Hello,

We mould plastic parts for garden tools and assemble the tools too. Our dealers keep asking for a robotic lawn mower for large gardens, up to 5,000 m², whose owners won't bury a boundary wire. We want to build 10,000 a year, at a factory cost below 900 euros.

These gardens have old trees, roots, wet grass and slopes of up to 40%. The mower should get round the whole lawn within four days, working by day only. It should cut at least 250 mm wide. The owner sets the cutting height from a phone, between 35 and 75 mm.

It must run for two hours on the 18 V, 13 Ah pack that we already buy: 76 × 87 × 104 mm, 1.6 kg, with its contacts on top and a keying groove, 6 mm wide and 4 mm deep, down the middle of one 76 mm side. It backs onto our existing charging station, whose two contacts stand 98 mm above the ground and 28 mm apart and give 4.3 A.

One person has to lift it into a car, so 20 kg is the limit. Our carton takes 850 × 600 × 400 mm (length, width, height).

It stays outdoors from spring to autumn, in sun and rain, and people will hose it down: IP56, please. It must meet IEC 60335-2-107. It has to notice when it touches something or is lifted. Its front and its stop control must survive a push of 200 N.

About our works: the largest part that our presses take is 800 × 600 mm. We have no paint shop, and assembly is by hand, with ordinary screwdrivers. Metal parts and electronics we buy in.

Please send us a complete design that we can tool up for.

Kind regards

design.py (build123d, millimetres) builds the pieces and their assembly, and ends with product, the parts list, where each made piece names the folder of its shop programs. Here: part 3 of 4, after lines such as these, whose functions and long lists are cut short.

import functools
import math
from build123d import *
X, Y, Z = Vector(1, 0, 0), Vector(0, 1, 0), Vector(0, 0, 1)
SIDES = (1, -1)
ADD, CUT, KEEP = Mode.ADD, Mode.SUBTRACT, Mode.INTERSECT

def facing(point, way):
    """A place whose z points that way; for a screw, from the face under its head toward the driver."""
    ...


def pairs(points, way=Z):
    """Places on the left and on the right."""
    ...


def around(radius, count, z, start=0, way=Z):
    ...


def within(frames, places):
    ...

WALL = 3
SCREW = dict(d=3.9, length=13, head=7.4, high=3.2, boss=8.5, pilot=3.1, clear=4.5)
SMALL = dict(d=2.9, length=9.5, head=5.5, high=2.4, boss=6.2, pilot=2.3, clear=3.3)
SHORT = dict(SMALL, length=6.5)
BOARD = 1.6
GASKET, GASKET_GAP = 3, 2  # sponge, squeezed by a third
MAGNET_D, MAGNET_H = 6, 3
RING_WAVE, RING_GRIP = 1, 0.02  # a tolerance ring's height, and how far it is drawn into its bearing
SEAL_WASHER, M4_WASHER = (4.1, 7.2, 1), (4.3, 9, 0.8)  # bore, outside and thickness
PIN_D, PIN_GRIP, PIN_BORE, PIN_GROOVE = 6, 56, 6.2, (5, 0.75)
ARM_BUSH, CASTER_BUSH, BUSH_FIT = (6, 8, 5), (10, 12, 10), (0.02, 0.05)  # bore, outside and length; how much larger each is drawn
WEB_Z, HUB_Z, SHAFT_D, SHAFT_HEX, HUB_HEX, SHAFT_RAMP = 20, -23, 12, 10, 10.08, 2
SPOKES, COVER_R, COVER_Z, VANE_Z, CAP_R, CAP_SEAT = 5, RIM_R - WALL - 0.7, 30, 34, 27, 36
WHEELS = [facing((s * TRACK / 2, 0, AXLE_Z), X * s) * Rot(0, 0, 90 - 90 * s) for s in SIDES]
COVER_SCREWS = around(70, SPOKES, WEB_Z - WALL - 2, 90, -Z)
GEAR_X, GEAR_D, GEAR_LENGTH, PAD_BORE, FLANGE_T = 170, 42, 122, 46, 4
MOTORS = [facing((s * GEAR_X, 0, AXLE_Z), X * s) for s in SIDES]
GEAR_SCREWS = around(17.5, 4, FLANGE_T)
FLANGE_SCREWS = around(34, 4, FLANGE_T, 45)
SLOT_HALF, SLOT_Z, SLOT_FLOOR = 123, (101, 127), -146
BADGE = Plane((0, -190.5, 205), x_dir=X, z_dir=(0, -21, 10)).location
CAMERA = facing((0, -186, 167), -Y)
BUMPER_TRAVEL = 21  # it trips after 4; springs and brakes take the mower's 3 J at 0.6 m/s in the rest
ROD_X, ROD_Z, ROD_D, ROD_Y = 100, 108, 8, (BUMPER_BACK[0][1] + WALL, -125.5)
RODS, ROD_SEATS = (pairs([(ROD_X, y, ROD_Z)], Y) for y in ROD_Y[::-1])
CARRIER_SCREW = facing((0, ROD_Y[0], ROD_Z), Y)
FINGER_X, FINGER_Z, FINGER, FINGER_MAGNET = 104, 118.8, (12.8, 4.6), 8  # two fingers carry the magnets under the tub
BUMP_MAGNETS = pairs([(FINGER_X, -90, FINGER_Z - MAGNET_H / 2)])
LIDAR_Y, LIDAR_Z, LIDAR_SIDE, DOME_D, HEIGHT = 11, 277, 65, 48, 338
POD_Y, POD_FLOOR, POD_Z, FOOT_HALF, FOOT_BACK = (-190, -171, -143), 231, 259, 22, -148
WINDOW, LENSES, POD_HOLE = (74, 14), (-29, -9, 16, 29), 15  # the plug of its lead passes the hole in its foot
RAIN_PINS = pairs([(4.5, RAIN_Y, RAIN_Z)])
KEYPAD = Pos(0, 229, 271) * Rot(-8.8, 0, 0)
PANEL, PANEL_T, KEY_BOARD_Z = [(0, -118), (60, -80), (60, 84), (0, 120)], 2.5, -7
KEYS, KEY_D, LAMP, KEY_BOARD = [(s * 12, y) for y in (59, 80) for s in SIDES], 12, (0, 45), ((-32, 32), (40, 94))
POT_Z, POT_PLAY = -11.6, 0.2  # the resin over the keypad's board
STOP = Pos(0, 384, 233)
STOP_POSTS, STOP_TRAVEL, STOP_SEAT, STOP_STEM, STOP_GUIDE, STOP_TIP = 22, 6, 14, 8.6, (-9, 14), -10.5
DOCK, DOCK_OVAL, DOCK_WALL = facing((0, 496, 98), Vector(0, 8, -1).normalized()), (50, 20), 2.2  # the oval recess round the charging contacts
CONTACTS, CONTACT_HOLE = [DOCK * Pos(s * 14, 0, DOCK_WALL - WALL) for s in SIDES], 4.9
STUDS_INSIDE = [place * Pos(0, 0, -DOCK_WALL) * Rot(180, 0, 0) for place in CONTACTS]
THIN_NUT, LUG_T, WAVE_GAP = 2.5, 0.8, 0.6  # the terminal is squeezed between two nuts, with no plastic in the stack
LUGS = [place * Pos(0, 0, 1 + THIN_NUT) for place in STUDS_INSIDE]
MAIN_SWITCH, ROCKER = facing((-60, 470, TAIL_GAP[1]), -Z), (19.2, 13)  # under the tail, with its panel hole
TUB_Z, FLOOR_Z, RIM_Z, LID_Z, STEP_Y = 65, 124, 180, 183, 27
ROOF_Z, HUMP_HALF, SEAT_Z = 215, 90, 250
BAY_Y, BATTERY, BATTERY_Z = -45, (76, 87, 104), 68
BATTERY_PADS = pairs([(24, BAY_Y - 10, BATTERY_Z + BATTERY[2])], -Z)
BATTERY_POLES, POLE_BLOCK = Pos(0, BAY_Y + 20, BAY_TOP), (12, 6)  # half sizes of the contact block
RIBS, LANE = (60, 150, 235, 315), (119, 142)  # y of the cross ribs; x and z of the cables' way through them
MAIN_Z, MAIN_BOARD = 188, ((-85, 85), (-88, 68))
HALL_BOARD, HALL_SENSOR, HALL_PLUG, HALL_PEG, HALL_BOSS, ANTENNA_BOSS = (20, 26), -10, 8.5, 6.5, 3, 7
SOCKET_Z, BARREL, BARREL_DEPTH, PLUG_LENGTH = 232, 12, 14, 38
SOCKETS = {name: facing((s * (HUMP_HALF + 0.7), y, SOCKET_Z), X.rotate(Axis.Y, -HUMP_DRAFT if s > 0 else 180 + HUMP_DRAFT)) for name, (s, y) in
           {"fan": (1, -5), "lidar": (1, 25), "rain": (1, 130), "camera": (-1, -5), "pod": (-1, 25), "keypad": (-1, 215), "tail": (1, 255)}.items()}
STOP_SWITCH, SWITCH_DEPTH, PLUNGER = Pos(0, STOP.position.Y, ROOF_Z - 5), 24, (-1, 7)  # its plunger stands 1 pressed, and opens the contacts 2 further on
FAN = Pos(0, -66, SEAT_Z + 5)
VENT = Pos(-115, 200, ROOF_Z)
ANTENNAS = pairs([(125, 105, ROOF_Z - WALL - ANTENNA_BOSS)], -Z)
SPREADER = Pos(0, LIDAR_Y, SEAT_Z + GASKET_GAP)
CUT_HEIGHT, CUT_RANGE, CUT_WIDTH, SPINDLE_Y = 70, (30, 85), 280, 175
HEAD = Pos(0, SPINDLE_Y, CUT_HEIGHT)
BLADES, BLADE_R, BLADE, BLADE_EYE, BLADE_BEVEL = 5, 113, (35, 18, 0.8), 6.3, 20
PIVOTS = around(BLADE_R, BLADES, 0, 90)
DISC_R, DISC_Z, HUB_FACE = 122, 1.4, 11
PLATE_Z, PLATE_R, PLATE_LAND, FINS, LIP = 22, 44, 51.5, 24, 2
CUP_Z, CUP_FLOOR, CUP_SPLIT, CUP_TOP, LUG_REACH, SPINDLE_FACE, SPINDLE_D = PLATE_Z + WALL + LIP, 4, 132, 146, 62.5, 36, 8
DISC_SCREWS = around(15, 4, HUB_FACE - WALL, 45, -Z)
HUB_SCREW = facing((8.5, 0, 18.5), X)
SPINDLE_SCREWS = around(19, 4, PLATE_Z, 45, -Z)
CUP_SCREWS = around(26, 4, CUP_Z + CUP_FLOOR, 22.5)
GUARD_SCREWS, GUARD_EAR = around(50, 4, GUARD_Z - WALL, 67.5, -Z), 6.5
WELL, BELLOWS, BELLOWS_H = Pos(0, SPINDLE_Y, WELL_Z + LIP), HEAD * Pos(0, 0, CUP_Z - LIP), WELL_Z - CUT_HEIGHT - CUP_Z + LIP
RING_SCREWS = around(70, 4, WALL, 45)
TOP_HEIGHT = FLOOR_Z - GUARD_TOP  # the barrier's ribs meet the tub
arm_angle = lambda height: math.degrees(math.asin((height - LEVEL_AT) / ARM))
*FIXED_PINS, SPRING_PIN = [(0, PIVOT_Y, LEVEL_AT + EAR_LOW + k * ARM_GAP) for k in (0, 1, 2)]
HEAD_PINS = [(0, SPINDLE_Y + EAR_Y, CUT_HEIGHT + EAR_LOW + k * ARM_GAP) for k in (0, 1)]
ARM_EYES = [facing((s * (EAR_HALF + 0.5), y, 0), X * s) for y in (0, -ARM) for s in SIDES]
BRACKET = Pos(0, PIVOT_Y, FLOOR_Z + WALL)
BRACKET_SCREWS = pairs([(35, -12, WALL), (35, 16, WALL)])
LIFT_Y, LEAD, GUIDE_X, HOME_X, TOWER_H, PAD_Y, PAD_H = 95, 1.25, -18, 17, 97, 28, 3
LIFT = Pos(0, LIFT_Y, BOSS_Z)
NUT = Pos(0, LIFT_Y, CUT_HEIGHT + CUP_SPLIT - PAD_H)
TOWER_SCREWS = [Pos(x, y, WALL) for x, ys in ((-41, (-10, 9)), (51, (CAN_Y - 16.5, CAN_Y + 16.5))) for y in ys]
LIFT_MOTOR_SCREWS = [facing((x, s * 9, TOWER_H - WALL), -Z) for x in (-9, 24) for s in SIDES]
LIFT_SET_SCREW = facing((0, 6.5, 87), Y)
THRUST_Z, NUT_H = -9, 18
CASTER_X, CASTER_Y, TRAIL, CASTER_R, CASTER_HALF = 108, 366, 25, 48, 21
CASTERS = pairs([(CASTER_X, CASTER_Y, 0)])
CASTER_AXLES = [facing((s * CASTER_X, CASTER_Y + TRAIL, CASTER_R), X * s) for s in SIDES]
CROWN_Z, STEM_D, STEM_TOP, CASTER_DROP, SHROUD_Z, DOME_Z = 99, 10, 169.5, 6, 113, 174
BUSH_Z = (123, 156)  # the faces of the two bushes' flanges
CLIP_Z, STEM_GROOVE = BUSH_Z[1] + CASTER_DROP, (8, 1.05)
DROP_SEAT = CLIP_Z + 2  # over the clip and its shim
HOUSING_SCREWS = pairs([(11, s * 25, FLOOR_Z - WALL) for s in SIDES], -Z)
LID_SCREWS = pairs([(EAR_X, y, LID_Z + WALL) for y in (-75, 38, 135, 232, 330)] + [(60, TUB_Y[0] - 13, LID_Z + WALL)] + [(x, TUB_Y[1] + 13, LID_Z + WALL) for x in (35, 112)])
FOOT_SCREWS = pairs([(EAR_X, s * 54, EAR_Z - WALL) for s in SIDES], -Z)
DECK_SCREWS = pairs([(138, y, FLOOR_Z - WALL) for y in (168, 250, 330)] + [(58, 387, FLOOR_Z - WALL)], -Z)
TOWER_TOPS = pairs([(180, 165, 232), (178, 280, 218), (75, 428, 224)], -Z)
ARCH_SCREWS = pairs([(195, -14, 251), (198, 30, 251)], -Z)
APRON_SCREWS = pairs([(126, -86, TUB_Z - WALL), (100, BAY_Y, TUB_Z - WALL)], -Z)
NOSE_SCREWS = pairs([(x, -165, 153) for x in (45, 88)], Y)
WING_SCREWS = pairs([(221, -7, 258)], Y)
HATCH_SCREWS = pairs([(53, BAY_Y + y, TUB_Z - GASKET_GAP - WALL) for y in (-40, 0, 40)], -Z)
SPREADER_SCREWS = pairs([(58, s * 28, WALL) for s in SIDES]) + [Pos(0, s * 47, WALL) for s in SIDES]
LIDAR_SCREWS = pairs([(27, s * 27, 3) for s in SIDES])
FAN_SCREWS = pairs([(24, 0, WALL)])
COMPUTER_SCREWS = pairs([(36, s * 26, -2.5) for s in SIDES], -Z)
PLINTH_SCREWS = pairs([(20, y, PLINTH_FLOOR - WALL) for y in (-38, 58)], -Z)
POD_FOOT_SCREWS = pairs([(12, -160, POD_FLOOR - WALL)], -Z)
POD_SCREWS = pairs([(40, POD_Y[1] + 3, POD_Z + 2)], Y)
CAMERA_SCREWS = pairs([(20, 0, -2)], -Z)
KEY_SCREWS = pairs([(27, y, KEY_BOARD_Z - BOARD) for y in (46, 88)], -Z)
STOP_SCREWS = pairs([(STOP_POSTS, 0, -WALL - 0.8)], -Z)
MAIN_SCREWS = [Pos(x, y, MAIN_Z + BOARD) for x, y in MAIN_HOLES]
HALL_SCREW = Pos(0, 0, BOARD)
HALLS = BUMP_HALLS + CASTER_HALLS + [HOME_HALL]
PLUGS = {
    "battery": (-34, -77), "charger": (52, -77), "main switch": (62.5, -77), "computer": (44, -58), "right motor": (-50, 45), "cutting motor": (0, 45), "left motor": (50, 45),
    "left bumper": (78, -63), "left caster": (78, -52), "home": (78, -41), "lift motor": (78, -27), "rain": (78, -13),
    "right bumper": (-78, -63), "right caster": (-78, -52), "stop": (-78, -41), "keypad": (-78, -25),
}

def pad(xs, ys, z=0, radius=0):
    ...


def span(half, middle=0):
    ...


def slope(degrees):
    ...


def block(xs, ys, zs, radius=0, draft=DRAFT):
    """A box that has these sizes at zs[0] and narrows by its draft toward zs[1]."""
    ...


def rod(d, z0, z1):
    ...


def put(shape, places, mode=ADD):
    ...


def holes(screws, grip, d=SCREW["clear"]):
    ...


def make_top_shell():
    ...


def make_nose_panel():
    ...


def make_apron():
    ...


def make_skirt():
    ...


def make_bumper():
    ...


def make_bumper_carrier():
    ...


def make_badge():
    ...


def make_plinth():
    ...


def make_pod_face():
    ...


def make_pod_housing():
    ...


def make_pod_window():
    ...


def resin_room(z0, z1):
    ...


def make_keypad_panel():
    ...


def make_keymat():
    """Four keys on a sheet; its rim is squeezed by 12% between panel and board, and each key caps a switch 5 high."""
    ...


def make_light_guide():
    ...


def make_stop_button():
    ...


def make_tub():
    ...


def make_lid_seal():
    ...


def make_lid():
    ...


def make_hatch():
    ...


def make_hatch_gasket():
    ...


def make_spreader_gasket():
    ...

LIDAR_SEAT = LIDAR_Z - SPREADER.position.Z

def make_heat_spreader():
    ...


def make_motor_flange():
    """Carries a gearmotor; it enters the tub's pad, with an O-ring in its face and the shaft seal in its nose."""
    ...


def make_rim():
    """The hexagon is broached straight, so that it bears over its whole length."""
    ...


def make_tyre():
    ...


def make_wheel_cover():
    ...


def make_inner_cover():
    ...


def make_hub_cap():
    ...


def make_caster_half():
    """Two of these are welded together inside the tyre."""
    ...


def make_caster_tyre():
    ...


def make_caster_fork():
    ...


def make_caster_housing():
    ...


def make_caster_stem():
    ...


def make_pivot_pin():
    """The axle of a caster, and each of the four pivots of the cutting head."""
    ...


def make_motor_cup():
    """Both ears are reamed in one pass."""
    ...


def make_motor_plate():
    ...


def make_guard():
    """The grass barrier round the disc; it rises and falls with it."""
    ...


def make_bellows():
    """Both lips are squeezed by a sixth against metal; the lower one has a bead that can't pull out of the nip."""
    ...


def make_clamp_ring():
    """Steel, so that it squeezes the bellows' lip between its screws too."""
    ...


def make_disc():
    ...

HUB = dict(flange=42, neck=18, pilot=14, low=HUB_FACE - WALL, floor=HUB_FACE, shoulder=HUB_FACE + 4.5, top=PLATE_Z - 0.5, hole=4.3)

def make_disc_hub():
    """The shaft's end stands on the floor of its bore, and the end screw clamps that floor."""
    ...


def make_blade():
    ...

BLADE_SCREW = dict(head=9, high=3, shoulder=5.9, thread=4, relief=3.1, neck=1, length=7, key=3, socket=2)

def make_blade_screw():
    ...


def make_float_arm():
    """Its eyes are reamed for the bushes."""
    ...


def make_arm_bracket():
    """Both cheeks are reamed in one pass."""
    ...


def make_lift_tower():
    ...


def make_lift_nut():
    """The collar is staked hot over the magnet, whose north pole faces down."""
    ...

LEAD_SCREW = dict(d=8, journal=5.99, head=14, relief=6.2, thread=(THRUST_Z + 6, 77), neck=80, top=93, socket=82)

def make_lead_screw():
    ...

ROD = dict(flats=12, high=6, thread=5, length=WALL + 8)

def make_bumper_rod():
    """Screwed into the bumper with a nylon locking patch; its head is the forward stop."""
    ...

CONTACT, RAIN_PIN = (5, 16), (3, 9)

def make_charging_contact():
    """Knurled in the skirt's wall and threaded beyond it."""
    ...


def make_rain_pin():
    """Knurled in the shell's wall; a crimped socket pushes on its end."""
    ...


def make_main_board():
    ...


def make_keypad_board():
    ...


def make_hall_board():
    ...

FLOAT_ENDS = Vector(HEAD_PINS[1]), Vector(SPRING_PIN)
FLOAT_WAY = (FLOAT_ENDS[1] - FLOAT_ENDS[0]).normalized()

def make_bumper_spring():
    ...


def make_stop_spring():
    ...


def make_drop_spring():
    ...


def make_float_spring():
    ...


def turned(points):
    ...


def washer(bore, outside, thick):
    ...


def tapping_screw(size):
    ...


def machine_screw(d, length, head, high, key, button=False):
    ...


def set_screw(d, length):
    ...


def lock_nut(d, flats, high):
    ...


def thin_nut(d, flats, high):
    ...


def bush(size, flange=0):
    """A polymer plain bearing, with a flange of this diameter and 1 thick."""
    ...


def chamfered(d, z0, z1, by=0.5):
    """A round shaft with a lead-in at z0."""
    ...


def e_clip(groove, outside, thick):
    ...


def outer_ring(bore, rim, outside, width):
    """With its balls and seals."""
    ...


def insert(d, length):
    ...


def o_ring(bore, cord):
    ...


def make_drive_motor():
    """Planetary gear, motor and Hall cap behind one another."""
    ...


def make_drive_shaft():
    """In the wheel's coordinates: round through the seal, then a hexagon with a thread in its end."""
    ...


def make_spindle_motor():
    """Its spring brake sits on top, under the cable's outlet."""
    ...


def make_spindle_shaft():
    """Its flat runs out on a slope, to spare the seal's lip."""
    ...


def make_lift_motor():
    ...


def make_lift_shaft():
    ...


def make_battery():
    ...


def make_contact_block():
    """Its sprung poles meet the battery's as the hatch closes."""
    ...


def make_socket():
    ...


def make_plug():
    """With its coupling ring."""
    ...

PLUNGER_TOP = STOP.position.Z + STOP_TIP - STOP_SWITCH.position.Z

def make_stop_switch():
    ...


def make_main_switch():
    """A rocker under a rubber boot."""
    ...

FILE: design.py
def make_fan():
    """It draws from above and blows to the rear, along the heat spreader's fins."""
    with BuildPart() as fan:
        extrude(pad(span(20), span(20), 0, 3), 10)
        extrude(pad(span(FAN_SCREWS[0].position.X + 4), span(4), 0, 3), WALL)
        add([rod(28, 1.2, 10), block(span(14.5), (0, 21), (1.2, 8.8), 0, 0)], mode=CUT)
        add(rod(17, 1, 8))
        holes(FAN_SCREWS, WALL, SMALL["clear"])
    return fan.part


def make_potting():
    screw = tapping_screw(SHORT)
    with BuildPart() as resin:
        add(resin_room(KEY_BOARD_Z - BOARD, POT_Z))
        put(screw, KEY_SCREWS, CUT)
    return resin.part


def make_ring_terminal():
    with BuildPart() as lug:
        add(washer(5.3, 10, LUG_T))
        extrude(pad(span(2), (4, 9)), LUG_T)
        add(facing((0, 8, 1.8), Y) * rod(3.6, 0, 6))
    return lug.part


def make_lidar():
    top, r = HEIGHT - LIDAR_Z, DOME_D / 2
    with BuildPart() as lidar:
        extrude(pad(span(LIDAR_SIDE / 2), span(LIDAR_SIDE / 2), 0, 5), 22)
        put(block(span(6), span(6), (0, 25), 2, 0), LIDAR_SCREWS, CUT)
        holes(LIDAR_SCREWS, 3, 3.4)
        with BuildSketch(Plane.XZ):
            with BuildLine():
                Polyline((r - 15, top), (0, top), (0, 20), (r, 20), (r, top - 22))
                RadiusArc((r, top - 22), (r - 15, top), -24)
            make_face()
        revolve(axis=Axis.Z)
    return lidar.part


def make_computer():
    with BuildPart() as computer:
        extrude(pad(span(42), span(32), 0, 3), -14)
        put(block(span(7), span(7), (0, 14), 2, 0), COMPUTER_SCREWS, CUT)
        holes(COMPUTER_SCREWS, 2.5, 3.4)
    return computer.part


def make_nose_camera():
    with BuildPart() as camera:
        extrude(pad(span(25), span(5), 0, 3), -2)
        extrude(pad(span(13), span(10), 0, 2), -9)
        add(rod(14, 0, 8))
        holes(CAMERA_SCREWS, 2, SMALL["clear"])
    return camera.part


def make_pod_camera():
    with BuildPart() as camera:
        extrude(pad(span(44), span(4, POD_Z + 2), 0, 2).moved(Plane.XZ.offset(-POD_Y[1] - 1).location), 1)
        extrude(pad(span(34), span(7, POD_Z), 0, 3).moved(Plane.XZ.offset(-POD_Y[1] - 1).location), 11)
        put(rod(8, 0, 3), [facing((x, POD_Y[1] - 10, POD_Z), -Y) for x in LENSES])
        holes(POD_SCREWS, WALL, SMALL["clear"])
    return camera.part


def make_antenna():
    with BuildPart() as antenna:
        extrude(pad(span(9), span(40), 0, 2), BOARD)
        add(rod(3.2, -1, 3), mode=CUT)
    return antenna.part


def named(name, first=1, last=None):
    return [f"{name}-{k}" for k in range(first, (last or first) + 1)]


def share(name, count, k):
    """The copies of the k-th of two like units."""
    return named(name, count * k + 1, count * (k + 1))


def step(copies, way=Z, travel=40):
    return {"put": [copies] if isinstance(copies, str) else copies, "from": list(way), "travel": travel}


def cable(d, colour, corners, body="frame"):
    """Straight from corner to corner, with bends of a little over three diameters."""
    corners = [Vector(p) for p in corners]
    ways = [(b - a).normalized() for a, b in zip(corners, corners[1:])]
    through = [(corners[0], ways[0])]
    for corner, a, b in zip(corners[1:], ways, ways[1:]):
        reach = 3.2 * d * slope(a.get_angle(b) / 2)
        through += [(corner - a * reach, a), (corner + b * reach, b)]
    return {"d": d, "finish": f"{colour} rubber", "through": [[body, list(p), list(way)] for p, way in through + [(corners[-1], ways[-1])]]}


def loom(corners, colours=("red", "black", "yellow"), d=1.2, starts=None, ends=None):
    """Single wires that lie round this way; each may have its own way to it and from it."""
    corners = [Vector(p) for p in corners]
    ways = [(b - a).normalized() for a, b in zip(corners, corners[1:])]
    wires = []
    places, none = around(d / 2 / math.sin(math.pi / len(colours)), len(colours), 0), [[]] * len(colours)
    for colour, place, start, end in zip(colours, places, starts or none, ends or none):
        aside = Plane(corners[0], z_dir=ways[0]).from_local_coords(place.position) - corners[0]
        points = [corners[0] + aside]
        for corner, a, b in zip(corners[1:], ways, ways[1:] + ways[-1:]):
            mitre = aside - a * aside.dot(b) / (1 + a.dot(b))
            points.append(corner + mitre)
            aside = mitre - b * mitre.dot(b)
        wires.append(cable(d, colour, [*start, *points, *end]))
    return wires


def into(plug, z, x=0, y=0):
    """The last two corners of a cable that comes down on a plug of the main board."""
    return [(PLUGS[plug][0] + x, PLUGS[plug][1] + y, height) for height in (z, MAIN_Z + BOARD + 6)]


def out_of(board, z):
    """The first two corners of the cable of a Hall board."""
    start = (board * Pos(0, HALL_PLUG, BOARD + 6)).position
    return [start, (start.X, start.Y, z)]


def plugged(name, reach=17):
    """The last two corners of a lead that ends in its plug outside the lid."""
    return [(SOCKETS[name] * Pos(0, 0, PLUG_LENGTH + more)).position for more in (reach, 0)]


def behind(name, reach=15):
    """The first two corners of a socket's own lead, inside the lid."""
    return [(SOCKETS[name] * Pos(0, 0, -BARREL_DEPTH - more)).position for more in (0, reach)]


def to_module(name):
    """From a socket to the side of the computing module."""
    start, bend = behind(name, 7)
    return [start, bend, *((math.copysign(x, start.X), start.Y, SPREADER.position.Z - 9) for x in (49, 42))]


def loose(plug, x, start, above=21):
    """Forward over the tub's ribs, tied to nothing so that it pays out as the lid is lifted; then up and over to a plug."""
    y, over = PLUGS[plug][1], MAIN_Z + above
    return [(x, start, 163), (x, y, 163), (x, y, over), *into(plug, over)]


def along_floor(plug, x, start, above=18):
    """Forward through the notches of the tub's ribs, then up and over to a plug."""
    y, over = PLUGS[plug][1], MAIN_Z + above
    return [(x, start, LANE[1]), (x, 45, LANE[1]), (x, 10, 160), (x, y, 160), (x, y, over), *into(plug, over)]


def to_computer(x, y, z):
    return [(x, y, z), (x, y, SPREADER.position.Z - 14)]


def cut_at(height):
    """The nut's travel, and the arms' angle with the head resting on it."""
    return {"cutting height": height - CUT_HEIGHT, "float": arm_angle(height) - arm_angle(CUT_HEIGHT)}


def group(name, first, steps, way, travel):
    return [{"group": name, "steps": [{"put": first}, *steps]}, step("@" + name, way, travel)]


if __name__ == "__main__":
    screw, small, short = (tapping_screw(size) for size in (SCREW, SMALL, SHORT))
    m3, m4, m4_long, m6 = machine_screw(3, 8, 5.5, 3, 2.5), machine_screw(4, 10, 7, 4, 3), machine_screw(4, 20, 7.6, 2.2, 2.5, True), machine_screw(6, 12, 10.5, 3.3, 4, True)
    m4_short, m4_button = (machine_screw(4, length, 7.6, 2.2, 2.5, True) for length in (8, 10))
    magnet, pin, pin_clip = rod(MAGNET_D, 0, MAGNET_H), make_pivot_pin(), e_clip(5, 11, 0.7)
    rim, tyre, wheel_cover, inner_cover, hub_cap = make_rim(), make_tyre(), make_wheel_cover(), make_inner_cover(), make_hub_cap()
    drive_motor, drive_shaft, flange = make_drive_motor(), make_drive_shaft(), make_motor_flange()
    housing, fork, stem, caster_half, caster_tyre = make_caster_housing(), make_caster_fork(), make_caster_stem(), make_caster_half(), make_caster_tyre()
    blade, blade_screw, arm, hall_board = make_blade(), make_blade_screw(), make_float_arm(), make_hall_board()
    m4_washer, seal_washer, under_washer, over_washer = washer(*M4_WASHER), washer(*SEAL_WASHER), Pos(0, 0, -M4_WASHER[2]), Pos(0, 0, SEAL_WASHER[2])
    shaft_end = HEAD * facing((0, 0, HUB["low"]), -Z)
    caster_seats = within(CASTERS, [facing((0, 0, z), Z * s) for z, s in zip(BUSH_Z, SIDES)])
    arms, panel_holes = [Pos(point) * Rot(-arm_angle(CUT_HEIGHT), 0, 0) for point in FIXED_PINS], [*SOCKETS.values(), STOP_SWITCH]
    pins = [facing(point, X) for point in FIXED_PINS + HEAD_PINS] + CASTER_AXLES
    lidar = Pos(0, LIDAR_Y, LIDAR_Z)
    assembly = Compound(children=[
        Location() * make_tub(),  # Chassis tub-1
        Location() * make_skirt(),  # Skirt-1
        Location() * make_top_shell(),  # Top shell-1
        Location() * make_nose_panel(),  # Nose panel-1
        Location() * make_apron(),  # Apron-1
        BADGE * make_badge(),  # Badge-1
        *[place * screw for place in DECK_SCREWS + FOOT_SCREWS],  # Skirt screw
        *[place * screw for place in TOWER_TOPS + ARCH_SCREWS],  # Shell screw
        *[place * screw for place in APRON_SCREWS],  # Apron screw
        *[place * screw for place in NOSE_SCREWS],  # Nose screw
        *[place * screw for place in WING_SCREWS],  # Wing screw
        *[place * make_charging_contact() for place in CONTACTS],  # Charging contact
        *[place * washer(5.3, 10, 1) for place in STUDS_INSIDE],  # Contact washer
        *[place * Pos(0, 0, -THIN_NUT) * thin_nut(CONTACT[0], 8, THIN_NUT) for place in LUGS],  # Contact back nut
        *[place * make_ring_terminal() for place in LUGS],  # Ring terminal
        *[place * Pos(0, 0, LUG_T) * washer(5.3, 10, 0.5) for place in LUGS],  # Contact wave washer
        *[place * Pos(0, 0, LUG_T + WAVE_GAP) * lock_nut(CONTACT[0], 8, 6.2) for place in LUGS],  # Contact nut
        MAIN_SWITCH * make_main_switch(),  # Main switch-1
        Pos(0, 0, RIM_Z) * make_lid_seal(),  # Lid seal-1
        Location() * make_lid(),  # Lid-1
        *[place * screw for place in LID_SCREWS],  # Lid screw
        *[place * make_socket() for place in SOCKETS.values()],  # Socket
        *[place * make_plug() for place in SOCKETS.values()],  # Plug
        STOP_SWITCH * make_stop_switch(),  # Stop switch-1
        STOP_SWITCH * rod(8, PLUNGER_TOP - 14, PLUNGER_TOP),  # Stop switch plunger-1
        *[place * Pos(0, 0, 0.575) * o_ring(BARREL, 1.5) for place in panel_holes],  # Panel O-ring
        *[place * Pos(0, 0, -WALL - 3) * thin_nut(BARREL, 15, 3) for place in panel_holes],  # Panel nut
        FAN * make_fan(),  # Blower-1
        *[FAN * place * small for place in FAN_SCREWS],  # Blower screw
        VENT * turned([(0, 4), (8, 4), (8, 0), (3.95, 0), (3.95, -WALL), (4.4, -WALL), (3.6, -6), (3, -6), (3, 2), (0, 2)]),  # Vent plug-1
        *[place * make_antenna() for place in ANTENNAS],  # Antenna
        *[place * HALL_SCREW * small for place in ANTENNAS],  # Antenna screw
        Pos(0, BAY_Y, BATTERY_Z) * make_battery(),  # Battery-1
        BATTERY_POLES * make_contact_block(),  # Battery contact block-1
        *[place * rod(10, 0, -3) for place in BATTERY_PADS],  # Battery pad
        Location() * make_hatch(),  # Battery hatch-1
        Pos(0, BAY_Y, TUB_Z - GASKET_GAP) * make_hatch_gasket(),  # Hatch gasket-1
        *[place * screw for place in HATCH_SCREWS],  # Hatch screw
        Pos(0, 0, MAIN_Z) * make_main_board(),  # Main board-1
        *[place * small for place in MAIN_SCREWS],  # Board screw
        *[place * hall_board for place in HALLS],  # Hall board
        *[place * HALL_SCREW * short for place in HALLS[:2]],  # Bumper sensor screw
        *[place * HALL_SCREW * small for place in HALLS[2:]],  # Hall screw
        Pos(0, LIDAR_Y, SEAT_Z) * make_spreader_gasket(),  # Spreader gasket-1
        SPREADER * make_heat_spreader(),  # Heat spreader-1
        *[SPREADER * place * screw for place in SPREADER_SCREWS],  # Spreader screw
        SPREADER * make_computer(),  # Computing module-1
        *[SPREADER * place * m3 for place in COMPUTER_SCREWS],  # Module screw
        lidar * make_lidar(),  # Lidar-1
        *[lidar * place * m3 for place in LIDAR_SCREWS],  # Lidar screw
        Location() * make_plinth(),  # Lidar plinth-1
        *[place * screw for place in PLINTH_SCREWS],  # Plinth screw
        Location() * make_pod_housing(),  # Pod housing-1
        Location() * make_pod_face(),  # Pod face-1
        facing((0, POD_Y[0] + 2.2, POD_Z), -Y) * make_pod_window(),  # Pod window-1
        Location() * make_pod_camera(),  # Pod camera-1
        *[place * small for place in POD_SCREWS],  # Pod screw

        *[place * screw for place in POD_FOOT_SCREWS],  # Pod foot screw
        CAMERA * make_nose_camera(),  # Nose camera-1
        CAMERA * Pos(0, 0, 9) * rod(17.8, 0, 2),  # Camera window-1
        *[CAMERA * place * small for place in CAMERA_SCREWS],  # Camera screw
        *[place * make_rain_pin() for place in RAIN_PINS],  # Rain sensor pin
        KEYPAD * make_keypad_panel(),  # Keypad panel-1
        KEYPAD * make_keymat(),  # Keymat-1
        KEYPAD * Pos(*LAMP) * make_light_guide(),  # Light guide-1
        KEYPAD * Pos(0, 0, KEY_BOARD_Z - BOARD) * make_keypad_board(),  # Keypad board-1
        *[KEYPAD * place * short for place in KEY_SCREWS],  # Keypad screw
        KEYPAD * make_potting(),  # Keypad resin-1
        STOP * make_stop_button(),  # Stop button-1
        *[STOP * place * make_stop_spring() for place in pairs([(STOP_POSTS, 0, 0)])],  # Stop spring
        *[STOP * place * under_washer * m4_washer for place in STOP_SCREWS],  # Stop washer
        *[STOP * place * small for place in STOP_SCREWS],  # Stop screw
        Location() * make_bumper(),  # Bumper-1
        Location() * make_bumper_carrier(),  # Bumper carrier-1
        CARRIER_SCREW * screw,  # Carrier screw-1
        *[place * Pos(0, 0, -WALL) * insert(ROD["thread"], 8) for place in ROD_SEATS],  # Bumper insert
        *[place * make_bumper_spring() for place in ROD_SEATS],  # Bumper spring
        *[place * make_bumper_rod() for place in RODS],  # Bumper rod
        *[place * rod(FINGER_MAGNET, 0, MAGNET_H) for place in BUMP_MAGNETS],  # Bumper magnet
        *[place * drive_motor for place in MOTORS],  # Drive gearmotor
        *[place * drive_shaft for place in WHEELS],  # Drive shaft
        *[place * flange for place in MOTORS],  # Motor flange
        *[place * seal_washer for place in within(MOTORS, GEAR_SCREWS) + within([HEAD], SPINDLE_SCREWS)],  # Sealing washer
        *[place * over_washer * m4 for place in within(MOTORS, GEAR_SCREWS)],  # Gear screw, thread lock
        *[place * screw for place in within(MOTORS, FLANGE_SCREWS)],  # Flange screw
        *[place * Pos(0, 0, 0.75) * o_ring(48, 2) for place in MOTORS],  # Flange O-ring
        *[place * Pos(0, 0, 5) * washer(SHAFT_D, 22, 7) for place in MOTORS],  # Axle seal
        *[place * rim for place in WHEELS],  # Rim
        *[place * tyre for place in WHEELS],  # Tyre
        *[place * wheel_cover for place in WHEELS],  # Wheel cover
        *[place * inner_cover for place in WHEELS],  # Inner cover
        *[place * hub_cap for place in WHEELS],  # Hub cap
        *[place * screw for place in within(WHEELS, COVER_SCREWS)],  # Cover screw
        *[place * Pos(0, 0, WEB_Z) * washer(6.4, 18, 1.6) for place in WHEELS],  # Wheel washer
        *[place * Pos(0, 0, WEB_Z + 1.6) * m6 for place in WHEELS],  # Wheel screw, thread lock
        *[place * housing for place in CASTERS],  # Caster housing
        *[place * screw for place in within(CASTERS, HOUSING_SCREWS)],  # Housing screw
        *[place * bush(CASTER_BUSH, 18) for place in caster_seats],  # Caster bush
        *[place * fork for place in CASTERS],  # Caster fork
        *[place * stem for place in CASTERS],  # Caster stem
        *[place * Pos(0, 0, CLIP_Z) * e_clip(8, 16, 1) for place in CASTERS],  # Stem clip
        *[place * Pos(0, 0, DROP_SEAT - 1) * washer(STEM_D + 0.1, 16, 1) for place in CASTERS],  # Stem shim
        *[place * Pos(0, 0, DROP_SEAT) * make_drop_spring() for place in CASTERS],  # Drop spring
        *[place * Pos(0, 0, STEM_TOP - MAGNET_H) * magnet for place in CASTERS],  # Stem magnet
        *[place * caster_half for place in within(CASTER_AXLES, [Location(), Rot(180, 0, 0)])],  # Caster wheel half
        *[place * caster_tyre for place in CASTER_AXLES],  # Caster tyre
        *[place * pin for place in pins],  # Pivot pin
        *[place * Pos(0, 0, PIN_GRIP / 2) * pin_clip for place in pins],  # Pin clip
        BRACKET * make_arm_bracket(),  # Arm bracket-1
        *[BRACKET * place * screw for place in BRACKET_SCREWS],  # Bracket screw
        *[place * arm for place in arms],  # Float arm
        *[place * facing((0, 0, ARM_BUSH[2]), -Z) * bush(ARM_BUSH) for place in within(arms, ARM_EYES)],  # Arm bush
        facing(SPRING_PIN, X) * chamfered(PIN_D + 0.06, -22.5, 22.5, 0.8),  # Spring anchor-1
        facing(FLOAT_ENDS[0] + FLOAT_WAY * PIN_D / 2, FLOAT_WAY) * make_float_spring(),  # Float spring-1
        BELLOWS * make_bellows(),  # Bellows-1
        WELL * make_clamp_ring(),  # Clamp ring-1
        *[WELL * place * screw for place in RING_SCREWS],  # Ring screw
        HEAD * make_motor_cup(),  # Motor cup-1
        HEAD * make_motor_plate(),  # Motor plate-1
        *[HEAD * place * m4_button for place in CUP_SCREWS],  # Cup screw, thread lock
        HEAD * make_spindle_motor(),  # Cutting motor-1
        HEAD * make_spindle_shaft(),  # Cutting motor shaft-1
        *[HEAD * place * over_washer * m4_long for place in SPINDLE_SCREWS],  # Cutting motor screw, thread lock
        HEAD * Pos(0, 0, PLATE_Z + 1) * washer(SPINDLE_D, 16, 5),  # Spindle seal-1
        HEAD * make_guard(),  # Grass barrier-1
        *[HEAD * place * m4_washer for place in GUARD_SCREWS],  # Barrier washer
        *[HEAD * place * Pos(0, 0, M4_WASHER[2]) * m4_button for place in GUARD_SCREWS],  # Barrier screw, thread lock
        HEAD * make_disc_hub(),  # Disc hub-1
        HEAD * HUB_SCREW * set_screw(4, 5),  # Hub set screw, thread lock-1
        shaft_end * washer(4.3, 12, 1),  # Hub washer-1
        shaft_end * Pos(0, 0, 1) * m4_button,  # Hub screw, thread lock-1
        HEAD * make_disc(),  # Cutting disc-1
        *[HEAD * place * m4_washer for place in DISC_SCREWS],  # Disc washer
        *[HEAD * place * Pos(0, 0, M4_WASHER[2]) * m4_short for place in DISC_SCREWS],  # Disc screw, thread lock
        *[HEAD * place * facing((0, 0, DISC_Z), -Z) * insert(BLADE_SCREW["thread"], 8) for place in PIVOTS],  # Disc insert
        *[HEAD * place * blade for place in PIVOTS],  # Blade
        *[HEAD * place * blade_screw for place in PIVOTS],  # Blade screw
        LIFT * make_lift_tower(),  # Lift tower-1
        *[LIFT * place * screw for place in TOWER_SCREWS],  # Tower screw
        LIFT * make_lift_motor(),  # Lift gearmotor-1
        LIFT * make_lift_shaft(),  # Lift motor shaft-1
        *[LIFT * place * m3 for place in LIFT_MOTOR_SCREWS],  # Lift motor screw, thread lock
        LIFT * make_lead_screw(),  # Lead screw-1
        LIFT * LIFT_SET_SCREW * set_screw(3, 4),  # Lift set screw, thread lock-1
        LIFT * Pos(0, 0, THRUST_Z) * washer(19 - RING_GRIP, 19 + 2 * RING_WAVE, 6),  # Lift tolerance ring-1
        LIFT * Pos(0, 0, THRUST_Z) * outer_ring(10.3, 14.8, 19, 6),  # Lift bearing outer ring-1
        LIFT * Pos(0, 0, THRUST_Z) * washer(6, 10.2, 6),  # Lift bearing inner ring-1
        LIFT * Pos(GUIDE_X, 0, -8) * rod(PIN_D, 0, 100),  # Guide pin-1
        NUT * make_lift_nut(),  # Lift nut-1
        NUT * Pos(0, PAD_Y) * turned([(0, PAD_H), (5, PAD_H), (5, 0), (2, 0), (2, -WALL), (2.4, -WALL), (1.6, -WALL - 2), (0, -WALL - 2)]),  # Stop pad-1
        NUT * Pos(HOME_X, 0, -WALL - MAGNET_H) * magnet,  # Lift magnet-1
    ])

    def made(folder, material, finish, **more):
        return {"folder": folder, "material": material, "finish": finish, **more}

    def unit(name, grams, finish, **more):
        return {"bought": name, "grams": grams, "finish": finish, **more}

    def stainless(name):
        return {"bought": name, "material": "stainless steel 304", "finish": "stainless steel"}

    def thread(d, pitch, place, start, end, male=False):
        return {"male": male, "d": d, "pitch": pitch, "from": list((place * Pos(0, 0, start)).position), "to": list((place * Pos(0, 0, end)).position)}

    GREY, SLATE, BLACK, RED = "#46474a plastic", "#363a42 plastic", "#1c1c1e plastic", "#c23a3a plastic"
    DRIVE = "brushless gear motor 42 mm, 18 V 40 W, 4400 rpm, 91:1, with Hall encoder"
    SPINDLE = "brushless motor 57 mm, 18 V 110 W, 3000 rpm, sealed ball bearings, with Hall encoder, thermistor and spring-applied brake 0.5 N m"
    LIFTER = "gear motor with worm, 18 V 4 W, 150 rpm, 40:1, with suppressor and Hall encoder"
    STOPPER = "sealed plunger switch IP67, M12x1, 2 normally closed contacts with positive opening, 24 V 1 A, travel 8, 4 N"
    here = Location()
    pieces = {
        "Chassis tub": made("chassis_tub", "PP-GF30", BLACK),
        "Lid": made("lid", "PP-GF30", BLACK),
        "Battery hatch": made("battery_hatch", "PP-GF30", BLACK),
        "Hatch gasket": made("hatch_gasket", "foam", "black rubber"),  # both gaskets are closed-cell EPDM sponge
        "Spreader gasket": made("spreader_gasket", "foam", "black rubber"),
        "Heat spreader": made("heat_spreader", "aluminium A380", "aluminium",
                              threads=[thread(3, 0.5, Pos(0, 0, LIDAR_SEAT) * p, -3, -9) for p in LIDAR_SCREWS] + [thread(3, 0.5, p, -2.5, -8.5) for p in COMPUTER_SCREWS]),
        "Top shell": made("top_shell", "ASA", GREY),
        "Nose panel": made("nose_panel", "ASA", GREY),
        "Apron": made("apron", "ASA", SLATE),
        "Skirt": made("skirt", "PP", SLATE),
        "Bumper": made("bumper", "ASA", "#8a8b8e plastic"),
        "Bumper carrier": made("bumper_carrier", "ASA", "#303133 plastic"),
        "Badge": made("badge", "ASA", GREY),
        "Lidar plinth": made("lidar_plinth", "ASA", GREY),
        "Pod face": made("pod_face", "ASA", "#303133 plastic"),
        "Pod housing": made("pod_housing", "ASA", "#303133 plastic"),
        "Pod window": made("pod_window", "PC", "black glossy plastic"),
        "Keypad panel": made("keypad_panel", "ASA", "#77787b plastic"),
        "Keymat": made("keymat", "silicone", "grey rubber"),
        "Light guide": made("light_guide", "PC", "clear"),
        "Stop button": made("stop_button", "ASA", RED),
        "Motor flange": made("motor_flange", "PA6-GF30", BLACK),
        "Rim": made("rim", "PP-GF30", RED),
        "Tyre": made("tyre", "TPE", "black rubber"),
        "Wheel cover": made("wheel_cover", "ASA", "#333436 plastic"),
        "Inner cover": made("inner_cover", "ASA", "#333436 plastic"),
        "Hub cap": made("hub_cap", "ASA", "#333436 plastic"),
        "Caster housing": made("caster_housing", "PA6-GF30", BLACK),
        "Caster fork": made("caster_fork", "PA6-GF30", BLACK),
        "Caster wheel half": made("caster_wheel_half", "PA6", "#333436 plastic"),
        "Caster tyre": made("caster_tyre", "TPE", "black rubber"),
        "Caster stem": made("caster_stem", "stainless steel 304", "stainless steel"),
        "Pivot pin": made("pivot_pin", "stainless steel 304", "stainless steel"),
        "Motor cup": made("motor_cup", "PA6-GF30", BLACK),
        "Motor plate": made("motor_plate", "aluminium A380", "aluminium",
                            threads=[thread(4, 0.7, p, -CUP_FLOOR, -CUP_FLOOR - 6.6) for p in CUP_SCREWS] + [thread(4, 0.7, p, -WALL, -WALL - GUARD_EAR) for p in GUARD_SCREWS]),
        "Grass barrier": made("grass_barrier", "PP", BLACK),
        "Bellows": made("bellows", "rubber EPDM", "black rubber"),
        "Clamp ring": made("clamp_ring", "galvanised steel DX51D", "zinc steel"),
        "Cutting disc": made("cutting_disc", "PA6-GF30", BLACK),
        "Disc hub": made("disc_hub", "aluminium 6061-T6", "aluminium", threads=[thread(4, 0.7, p, -WALL, -7.5) for p in DISC_SCREWS] + [thread(4, 0.7, HUB_SCREW, 0.5, -4.5)]),
        "Blade": made("blade", "stainless steel 420", "stainless steel"),
        "Blade screw": made("blade_screw", "stainless steel 304", "stainless steel", threads=[thread(4, 0.7, here, DISC_Z + BLADE_SCREW["neck"], DISC_Z + BLADE_SCREW["length"], True)]),  # with a nylon locking patch
        "Float arm": made("float_arm", "PA6-GF30", BLACK),
        "Arm bracket": made("arm_bracket", "PA6-GF30", BLACK),
        "Lift tower": made("lift_tower", "PA6-GF30", BLACK),
        "Lift nut": made("lift_nut", "acetal (POM)", "white plastic", threads=[thread(8, LEAD, here, 0, -NUT_H)], set=True),
        "Lead screw": made("lead_screw", "stainless steel 303", "stainless steel", threads=[thread(8, LEAD, here, *LEAD_SCREW["thread"], True), thread(3, 0.5, LIFT_SET_SCREW, 0.5, -3.5)]),
        "Bumper rod": made("bumper_rod", "stainless steel 304", "stainless steel", threads=[thread(5, 0.8, Pos(0, 0, ROD_Y[0] - ROD_Y[1]), 0, -ROD["length"], True)]),
        "Charging contact": made("charging_contact", "brass C260", "nickel", threads=[thread(CONTACT[0], 0.8, here, -DOCK_WALL - 0.8, -CONTACT[1], True)]),
        "Rain sensor pin": made("rain_sensor_pin", "stainless steel 304", "stainless steel"),
        "Bumper spring": made("bumper_spring", "stainless steel 304", "stainless steel"),
        "Stop spring": made("stop_spring", "stainless steel 304", "stainless steel"),
        "Drop spring": made("drop_spring", "stainless steel 304", "stainless steel"),
        "Float spring": made("float_spring", "stainless steel 304", "stainless steel"),
        "Main board": made("main_board", "FR4", "green plastic"),
        "Keypad board": made("keypad_board", "FR4", "green plastic"),
        "Hall board": made("hall_board", "FR4", "green plastic"),
        "Drive gearmotor": unit(DRIVE, 990, "steel", threads=[thread(4, 0.7, p, -FLANGE_T, -FLANGE_T - 8) for p in GEAR_SCREWS]),
        "Drive shaft": unit(DRIVE, 60, "stainless steel", threads=[thread(6, 1, here, WEB_Z, WEB_Z - 15)]),
        "Cutting motor": unit(SPINDLE, 1150, "aluminium", threads=[thread(4, 0.7, p, PLATE_Z - SPINDLE_FACE, PLATE_Z - SPINDLE_FACE - 8) for p in SPINDLE_SCREWS]),
        "Cutting motor shaft": unit(SPINDLE, 30, "stainless steel", threads=[thread(4, 0.7, here, HUB["floor"], HUB["floor"] + 9)]),
        "Lift gearmotor": unit(LIFTER, 160, "zinc steel", threads=[thread(3, 0.5, p, -WALL, -WALL - 7) for p in LIFT_MOTOR_SCREWS]),
        "Lift motor shaft": unit(LIFTER, 5, "steel"),
        "Battery": unit("lithium-ion battery pack 18 V 13 Ah, 5S5P 18650, with protection board, fuse and thermistor", 1600, "blue plastic"),
        "Battery contact block": unit("snap-in battery contact block, 2 sprung poles 25 A", 9, BLACK),
        "Lidar": unit("360 degree lidar scanner, 40 m, 905 nm, IP67, 9 to 27 V 6.5 W", 265, "black glossy plastic"),
        "Computing module": unit("AI computing module 18 V 8 W with Wi-Fi, Bluetooth, 4G and SIM holder", 110, "aluminium"),
        "Nose camera": unit("sealed camera module 5 V 0.7 W", 14, BLACK),
        "Pod camera": unit("sealed stereo depth and colour camera module 5 V 1.5 W", 30, BLACK),
        "Camera window": unit("glass disc 17.8 x 2", 1.2, "clear", material="glass"),
        "Antenna": unit("printed antenna 80 x 18", 4, BLACK),
        "Vent plug": unit("snap-in vent with ePTFE membrane, panel hole 8", 1, BLACK),
        # Every socket has its own key, so that no two plugs can be swapped; they are drawn alike
        "Socket": unit("keyed M12 panel socket IP67 with lead, 4 to 8 poles, 60 V 8 A", 12, "nickel", threads=[thread(BARREL, 1, here, *ends, True) for ends in ((0, 0.5 - BARREL_DEPTH), (2.5, 10))]),
        "Plug": unit("keyed M12 plug IP67, moulded onto its lead", 14, BLACK, threads=[thread(BARREL, 1, here, 3.5, 10)]),
        "Panel nut": unit("panel nut M12x1, 15 across flats, 3 high", 2, "nickel", material="brass C360", threads=[thread(BARREL, 1, here, 0, 3)]),
        "Panel O-ring": {"bought": "ORING 12x1.5"},
        "Stop switch": unit(STOPPER, 16, "nickel", threads=[thread(BARREL, 1, here, 0, 0.5 - SWITCH_DEPTH, True)]),
        "Stop switch plunger": unit(STOPPER, 2, BLACK),
        "Main switch": unit("sealed snap-in rocker switch IP67, 24 V 3 A, panel hole 19.2 x 13", 6, BLACK),
        "Blower": unit("sealed blower fan IP68, 40 x 40 x 10, 5 V 0.5 W, 4 m3/h", 14, BLACK),
        "Keypad resin": unit("polyurethane potting resin", 11, "black rubber", material="TPU"),
        "Lid seal": unit("closed-cell silicone foam seal 5 x 4.2, spliced", 12, "white rubber", material="foam"),
        "Sealing washer": unit("bonded sealing washer M4, stainless with NBR lip", 0.2, "stainless steel", material="stainless steel 304"),
        "Ring terminal": unit("crimp ring terminal M5, 1 mm2, tinned", 0.8, "tin", material="copper"),
        "Lift tolerance ring": unit("corrugated tolerance ring 19 x 21 x 6", 0.7, "stainless steel", material="stainless spring steel 301"),
        "Axle seal": unit("radial lip seal 12 x 22 x 7", 4, "black rubber", material="rubber NBR"),
        "Spindle seal": unit("radial lip seal 8 x 16 x 5", 2, "black rubber", material="rubber NBR"),
        "Flange O-ring": {"bought": "ORING 48x2"},
        "Stop pad": unit("rubber stem buffer 10 x 3, panel hole 4", 0.4, "black rubber", material="rubber EPDM"),
        "Battery pad": {"bought": "FOOT 10x3"},
        "Caster bush": unit("polymer flanged plain bearing 10 x 12 x 10, flange 18, dry running", 0.8, "grey plastic", material="acetal (POM)"),
        "Arm bush": unit("polymer plain bearing 6 x 8 x 5, dry running", 0.2, "grey plastic", material="acetal (POM)"),
        "Spring anchor": stainless("coiled spring pin ISO 8750, 6 x 45"),
        "Guide pin": {"bought": "ISO2338 6x100"},
        "Disc insert": {"bought": "INSERT M4x8"},
        "Bumper insert": {"bought": "INSERT M5x8"},
        **{f"Lift bearing {ring_} ring": unit("sealed ball bearing 626-2RS, 6 x 19 x 6", grams, "steel") for ring_, grams in (("inner", 2), ("outer", 6))},
        **{f"{use} magnet": {"bought": "MAGNET 6x3"} for use in ("Stem", "Lift")},
        "Bumper magnet": {"bought": "MAGNET 8x3"},
        **{f"{use} screw": stainless("TAPPING 3.9x13") for use in ("Skirt", "Shell", "Apron", "Nose", "Lid", "Hatch", "Spreader", "Plinth", "Pod foot", "Flange", "Cover", "Housing", "Bracket", "Ring", "Tower", "Carrier", "Wing")},
        **{f"{use} screw": stainless("TAPPING 2.9x9.5") for use in ("Board", "Hall", "Pod", "Camera", "Stop", "Antenna", "Blower")},
        **{f"{use} screw": stainless("TAPPING 2.9x6.5") for use in ("Keypad", "Bumper sensor")},
        **{f"{use} screw": stainless("ISO4762 M3x8") for use in ("Module", "Lidar")},
        "Lift motor screw, thread lock": stainless("ISO4762 M3x8"),
        "Gear screw, thread lock": stainless("ISO4762 M4x10"),
        "Cutting motor screw, thread lock": stainless("ISO7380 M4x20"),
        "Disc screw, thread lock": stainless("ISO7380 M4x8"),
        **{f"{use} screw, thread lock": stainless("ISO7380 M4x10") for use in ("Hub", "Cup", "Barrier")},
        "Wheel screw, thread lock": stainless("ISO7380 M6x12"),
        "Hub set screw, thread lock": stainless("ISO4026 M4x5"),
        "Lift set screw, thread lock": stainless("ISO4026 M3x4"),
        "Wheel washer": stainless("large washer ISO 7093, 6.4 x 18 x 1.6"),
        "Hub washer": stainless("large washer ISO 7093, 4.3 x 12 x 1"),
        **{f"{use} washer": stainless("ISO7089 M4") for use in ("Stop", "Barrier", "Disc")},
        "Stem shim": stainless("shim ring DIN 988, 10 x 16 x 1"),
        "Contact washer": stainless("ISO7089 M5"),
        "Contact back nut": {"bought": "ISO4035 M5", "material": "brass C360", "finish": "nickel"},
        "Contact wave washer": stainless("DIN137 M5"),
        "Contact nut": stainless("ISO7040 M5"),
        "Pin clip": stainless("DIN6799 5"),
        "Stem clip": stainless("DIN6799 8"),
    }

    bodies = {
        "frame": ["Chassis tub-1"],
        "bumper": ["Bumper-1", "Bumper carrier-1", "Carrier screw-1", *(copy for name in ("insert", "rod", "magnet") for copy in named(f"Bumper {name}", 1, 2))],
        "stop button": ["Stop button-1", *named("Stop washer", 1, 2), *named("Stop screw", 1, 2)],
        "stop plunger": ["Stop switch plunger-1"],
        "lead screw": ["Lead screw-1", "Lift motor shaft-1", "Lift set screw, thread lock-1", "Lift bearing inner ring-1"],
        "nut": ["Lift nut-1", "Stop pad-1", "Lift magnet-1"],
        "lower arm": ["Float arm-1", *share("Arm bush", 4, 0)],
        "upper arm": ["Float arm-2", *share("Arm bush", 4, 1)],
        "head": ["Motor cup-1", "Motor plate-1", "Cutting motor-1", "Spindle seal-1", "Grass barrier-1", *share("Sealing washer", 4, 2), *named("Barrier washer", 1, 4),
                 *(copy for use in ("Cutting motor", "Cup", "Barrier") for copy in named(f"{use} screw, thread lock", 1, 4)), *named("Pivot pin", 3, 4), *named("Pin clip", 3, 4)],
        "disc": ["Cutting disc-1", "Disc hub-1", "Hub set screw, thread lock-1", "Hub washer-1", "Hub screw, thread lock-1", "Cutting motor shaft-1",
                 *named("Disc washer", 1, 4), *named("Disc screw, thread lock", 1, 4), *named("Disc insert", 1, BLADES), *named("Blade screw", 1, BLADES)],
        **{f"blade {k}": named("Blade", k) for k in range(1, BLADES + 1)},
    }
    low, high = (cut_at(height)["float"] for height in (CUT_RANGE[0], TOP_HEIGHT))
    joints = [
        {"name": "cutting height", "type": "slide", "on": "frame", "moves": "nut", "at": list(NUT.position), "axis": list(Z), "range": [height - CUT_HEIGHT for height in CUT_RANGE], "after": {"float": high}},
        {"name": "lead screw", "type": "hinge", "on": "frame", "moves": "lead screw", "at": list(LIFT.position), "axis": list(-Z)},
        {"name": "float", "type": "hinge", "on": "frame", "moves": "lower arm", "at": FIXED_PINS[0], "axis": list(-X), "range": [low, high], "after": {"cutting height": CUT_RANGE[0] - CUT_HEIGHT}},
        {"name": "upper arm", "type": "hinge", "on": "frame", "moves": "upper arm", "at": FIXED_PINS[1], "axis": list(-X)},
        {"name": "head", "type": "hinge", "on": "lower arm", "moves": "head", "at": HEAD_PINS[0], "axis": list(X)},
        {"name": "spindle", "type": "hinge", "on": "head", "moves": "disc", "at": list(HEAD.position), "axis": list(Z)},
        *[{"name": f"blade {k + 1}", "type": "hinge", "on": "disc", "moves": f"blade {k + 1}", "at": list((HEAD * place).position), "axis": list(Z)} for k, place in enumerate(PIVOTS)],
        {"name": "bumper", "type": "slide", "on": "frame", "moves": "bumper", "at": [0, SLOT_FLOOR, ROD_Z], "axis": list(Y), "range": [0, BUMPER_TRAVEL]},
        {"name": "stop button", "type": "slide", "on": "frame", "moves": "stop button", "at": list(STOP.position), "axis": list(-Z), "range": [0, STOP_TRAVEL]},
        {"name": "stop switch", "type": "slide", "on": "frame", "moves": "stop plunger", "at": list(STOP_SWITCH.position), "axis": list(-Z), "range": PLUNGER},
    ]
    joins = [
        ["Badge-1", "Top shell-1", "glue"], ["Keypad panel-1", "Top shell-1", "glue"], ["Light guide-1", "Keypad panel-1", "glue"], ["Pod window-1", "Pod face-1", "glue"],
        ["Camera window-1", "Nose panel-1", "glue"], ["Vent plug-1", "Lid-1", "snap"], ["Keypad resin-1", "Keypad board-1", "glue"], ["Lift magnet-1", "Lift nut-1", "stake"],
        ["Stop pad-1", "Lift nut-1", "snap"], ["Battery contact block-1", "Chassis tub-1", "snap"], ["Spindle seal-1", "Motor plate-1", "press"], ["Main switch-1", "Skirt-1", "snap"],
        ["Lift bearing outer ring-1", "Lift tolerance ring-1", "press"], ["Lift tolerance ring-1", "Chassis tub-1", "press"], ["Guide pin-1", "Chassis tub-1", "press"], ["Spring anchor-1", "Arm bracket-1", "press"],
        *[[copy, "Cutting disc-1", "press"] for copy in named("Disc insert", 1, BLADES)],  # these and the bumper's are knurled and melted in
        *[[copy, f"Float arm-{k + 1}", "press"] for k in (0, 1) for copy in share("Arm bush", 4, k)],
    ]
    stops, springs, drives, wheels = [], [], [], []
    caster_order, motor_order, wheel_order = [], [], []
    for k, (side, s) in enumerate(zip(("left", "right"), SIDES)):
        one = lambda name: f"{name}-{k + 1}"
        bushes, halves = (share(f"Caster {name}", 2, k) for name in ("bush", "wheel half"))
        axle, axle_clip = f"Pivot pin-{k + 5}", f"Pin clip-{k + 5}"
        bodies[f"{side} wheel"] = [*map(one, ("Rim", "Tyre", "Wheel cover", "Inner cover", "Hub cap", "Drive shaft", "Wheel washer", "Wheel screw, thread lock")), *share("Cover screw", SPOKES, k)]
        bodies[f"{side} fork"] = [*map(one, ("Caster fork", "Caster stem", "Stem clip", "Stem shim", "Stem magnet")), axle, axle_clip]
        bodies[f"{side} caster wheel"] = [*halves, one("Caster tyre")]
        joints += [
            {"name": f"{side} wheel", "type": "hinge", "on": "frame", "moves": f"{side} wheel", "at": list(WHEELS[k].position), "axis": list(X)},
            {"name": f"{side} caster", "type": "turn-slide", "on": "frame", "moves": f"{side} fork", "at": [s * CASTER_X, CASTER_Y, BUSH_Z[0]], "axis": list(-Z), "range": [0, CASTER_DROP],
             "lifted": True, "holds_by": "load"},
            {"name": f"{side} caster wheel", "type": "hinge", "on": f"{side} fork", "moves": f"{side} caster wheel", "at": list(CASTER_AXLES[k].position), "axis": list(X)},
        ]
        joins += [  # a caster's tyre is caught between the flanges of the welded halves
            [one("Tyre"), one("Rim"), "overmould"], [one("Hub cap"), one("Wheel cover"), "snap"], [one("Axle seal"), one("Motor flange"), "press"], [one("Caster stem"), one("Caster fork"), "press"],
            [one("Stem magnet"), one("Caster stem"), "glue"], [*halves, "weld"], [one("Caster tyre"), halves[0], "press"], [one("Bumper insert"), "Bumper-1", "press"],
            [one("Bumper magnet"), "Bumper carrier-1", "glue"], [one("Charging contact"), "Skirt-1", "press"], [one("Rain sensor pin"), "Top shell-1", "press"], [one("Battery pad"), "Battery-1", "glue"],
            *[[copy, one("Caster housing"), "press"] for copy in bushes],
        ]
        stops += [{"joint": f"{side} caster.slide", "at": 0, "between": [one("Caster fork"), bushes[0]]}, {"joint": f"{side} caster.slide", "at": CASTER_DROP, "between": [one("Stem clip"), bushes[1]]}]
        springs.append({"copy": one("Drop spring"), "from": [f"{side} fork", [s * CASTER_X, CASTER_Y, DROP_SEAT]], "to": ["frame", [s * CASTER_X, CASTER_Y, DOME_Z - WALL]]})
        drives.append({"joint": f"{side} wheel", "by": [one("Drive gearmotor"), one("Drive shaft")], "rated": 5.5, "peak": 12, "speed": 291})
        wheels += [[f"{side} wheel", one("Tyre")], [f"{side} caster wheel", one("Caster tyre")]]
        caster_order += [
            *group(f"{side} caster", [one("Caster housing")], [
                step(bushes[0], -Z, 25), step(bushes[1], Z, 15),
                *group(f"{side} fork", [one("Caster fork")], [step(one("Caster stem"), -Z, 130), step(one("Stem magnet"), Z, 10)], -Z, 60),
                step(one("Stem clip"), -X, 20), step(one("Stem shim"), Z, 15), step(one("Drop spring"), Z, 15)], -Z, 80),
            step(share("Housing screw", 4, k), -Z, 110),
            *group(f"{side} caster wheel", [one("Caster tyre")], [step(halves[0], X * s, 40), step(halves[1], X * -s, 40)], -Z, 100),
            step(axle, X * -s, 65), step(axle_clip, -Y, 15),
        ]
        motor_order += [
            *group(f"{side} drive", [one("Drive gearmotor"), one("Drive shaft")], [
                *group(f"{side} flange", [one("Motor flange")], [step(one("Axle seal"), X * s, 15), step(one("Flange O-ring"), X * -s, 10)], X * s, 80),
                step(share("Sealing washer", 4, k), X * s, 20), step(share("Gear screw, thread lock", 4, k), X * s, 20)], X * s, 220),
            step(share("Flange screw", 4, k), X * s, 20),
        ]
        wheel_order += [  # the tyre is moulded onto the rim, and comes with it
            *group(f"{side} wheel", [one("Rim")], [step(one("Tyre"), X * s, 60), step(one("Wheel cover"), X * s), step(one("Inner cover"), X * -s, 60), step(share("Cover screw", SPOKES, k), X * -s, 65)], X * s, 90),
            step(one("Wheel washer"), X * s, 25), step(one("Wheel screw, thread lock"), X * s, 35), step(one("Hub cap"), X * s, 15),
        ]
    key_up, rearward = Vector(KEYPAD.z_axis.direction), Vector(CONTACTS[0].z_axis.direction)
    outward = [Vector(place.z_axis.direction) for place in panel_holes]
    panel_order = [item for k, (way, first) in enumerate(zip(outward, [[copy] for copy in named("Socket", 1, len(SOCKETS))] + [["Stop switch-1", "Stop switch plunger-1"]]), 1)
                   for item in (*group(f"panel part {k}", first, [step(f"Panel O-ring-{k}", -way, 30)], way, 30), step(f"Panel nut-{k}", -way, 14 if k <= len(SOCKETS) else 25))]
    order = [
        {"put": ["Chassis tub-1"]},
        step("Battery contact block-1", -Z, 120), step(named("Hall board", 1, len(HALLS)), Z, 90), step(named("Bumper sensor screw", 1, 2) + named("Hall screw", 1, 3), Z, 15), step("Guide pin-1", Z, 60),
        step("Lift tolerance ring-1", Z, 60), step(["Lift bearing outer ring-1", "Lift bearing inner ring-1"], Z, 60),
        *group("skirt", ["Skirt-1"], [
            step("Main switch-1", -Z, 30), step(named("Charging contact", 1, 2), rearward, 20),
            *[step(named(name, 1, 2), -rearward, 15) for name in ("Contact washer", "Contact back nut", "Ring terminal", "Contact wave washer", "Contact nut")]], -Z, 280),
        step(named("Skirt screw", 1, 12), -Z, 15),
        *caster_order,
        *motor_order,
        step("Bellows-1", Z, 110), step("Clamp ring-1"), step(named("Ring screw", 1, 4), Z, 15),
        *group("lift", ["Lift tower-1"], [
            step(["Lift gearmotor-1", "Lift motor shaft-1"]), step(named("Lift motor screw, thread lock", 1, 4), -Z, 15), step("Lead screw-1", -Z, 110), step("Lift set screw, thread lock-1", Y, 20),
            *group("nut", ["Lift nut-1"], [step("Stop pad-1", Z, 10), step("Lift magnet-1", -Z, 10)], -Z, 70)], Z, 110),
        step(named("Tower screw", 1, 4), Z, 15),
        # Cup from above and plate from below nip the bellows' lower lip; the motor then goes down into the cup
        step("Motor cup-1", Z, 160), *group("plate", ["Motor plate-1"], [step("Spindle seal-1", -Z, 15)], -Z, 60), step(named("Cup screw, thread lock", 1, 4), Z, 130),
        step(["Cutting motor-1", "Cutting motor shaft-1"], Z, 150), step(share("Sealing washer", 4, 2), -Z, 25), step(named("Cutting motor screw, thread lock", 1, 4), -Z, 25),
        step("Disc hub-1", -Z, 20), step("Hub washer-1", -Z, 10), step("Hub screw, thread lock-1", -Z, 15), step("Hub set screw, thread lock-1", X, 60),
        *group("arms", ["Arm bracket-1"], [
            step("Spring anchor-1", -X, 55),
            *[item for k in (0, 1) for item in group(f"arm {k + 1}", [f"Float arm-{k + 1}"], [step(share("Arm bush", 4, k)[n::2], X * s, 10) for n, s in enumerate(SIDES)], -Y, 40)],
            step(named("Pivot pin", 1, 2), -X, 65), step(named("Pin clip", 1, 2), -Y, 15)], Z, 110),
        step(named("Bracket screw", 1, 4), Z, 15), step(named("Pivot pin", 3, 4), -X, 65), step(named("Pin clip", 3, 4), -Y, 15),
        step("Float spring-1", Z, 50),  # its open hooks go over the two pins
        step("Grass barrier-1", -Z, 60), step(named("Barrier washer", 1, 4), -Z, 15), step(named("Barrier screw, thread lock", 1, 4), -Z, 15),
        *group("disc", ["Cutting disc-1"], [step(named(name, 1, BLADES), -Z, 15) for name in ("Disc insert", "Blade", "Blade screw")], -Z, 40),
        step(named("Disc washer", 1, 4), -Z, 15), step(named("Disc screw, thread lock", 1, 4), -Z, 15),
        step("Main board-1"), step(named("Board screw", 1, 6), Z, 15),
        *group("nose", ["Apron-1"], [
            *group("nose panel", ["Nose panel-1"], [step("Camera window-1", -Y, 15), step("Nose camera-1", Y, 30), step(named("Camera screw", 1, 2), Y, 15)], -Y, 200),
            step(named("Nose screw", 1, 4), Y, 20), step(named("Bumper spring", 1, 2), -Y, 40),
            *group("bumper", ["Bumper-1"], [
                step(named("Bumper insert", 1, 2), Y, 50), *group("carrier", ["Bumper carrier-1"], [step(named("Bumper magnet", 1, 2), Z, 10)], Y, 50), step("Carrier screw-1", Y, 50)], -Y, 120),
            step(named("Bumper rod", 1, 2), Y, 95)], -Y, 200),
        step(named("Apron screw", 1, 4), -Z, 15), step(named("Wing screw", 1, 2), Y, 15),
        step("Lid seal-1", Z, 20),
        *group("lid", ["Lid-1"], [
            step(named("Antenna", 1, 2), -Z), step(named("Antenna screw", 1, 2), -Z, 15), *panel_order,
            step("Blower-1", Z, 20), step(named("Blower screw", 1, 2), Z, 15), step("Vent plug-1", Z, 10), step("Spreader gasket-1", Z, 20),
            *group("spreader", ["Heat spreader-1"], [step("Computing module-1", -Z, 20), step(named("Module screw", 1, 4), -Z, 25), step("Lidar-1", Z, 20), step(named("Lidar screw", 1, 4), Z, 30)], Z, 40),
            step(named("Spreader screw", 1, 6), Z, 15)], Z, 100),
        step(named("Lid screw", 1, len(LID_SCREWS)), Z, 15),
        # The shell is held over the closed lid while its leads are plugged in; they are long enough for that
        *[step(f"Plug-{k}", way, 15) for k, way in enumerate(outward[:-1], 1)],
        *group("shell", ["Top shell-1"], [
            step("Badge-1", BADGE.z_axis.direction, 10), step(named("Rain sensor pin", 1, 2), Z, 15), step("Lidar plinth-1"), step(named("Plinth screw", 1, 4), -Z, 15),
            *group("pod", ["Pod face-1"], [step("Pod window-1", Y, 25), step("Pod camera-1", Y, 25), step("Pod housing-1", Y, 20), step(named("Pod screw", 1, 2), Y, 40)], Z, 50),
            step(named("Pod foot screw", 1, 2), -Z, 15),
            *group("keypad", ["Keypad panel-1"], [step("Light guide-1", -key_up, 10), step("Keymat-1", -key_up, 15), step("Keypad board-1", -key_up, 15), step(named("Keypad screw", 1, 4), -key_up, 15),
                                                   {"put": ["Keypad resin-1"], "in_place": "poured"}], Z, 30),
            step(named("Stop spring", 1, 2), Z, 30), step("Stop button-1", Z, 45),
            step(named("Stop washer", 1, 2), -Z, 10), step(named("Stop screw", 1, 2), -Z, 15)], Z, 240),
        step(named("Shell screw", 1, 10), -Z, 15),
        *group("battery", ["Battery-1"], [step(named("Battery pad", 1, 2), Z, 10)], -Z, 130), *group("hatch", ["Battery hatch-1"], [step("Hatch gasket-1", Z, 10)], -Z, 20), step(named("Hatch screw", 1, 6), -Z, 15),
        *wheel_order,
    ]
    stop_seats = [STOP * Pos(s * STOP_POSTS, 0) for s in SIDES]
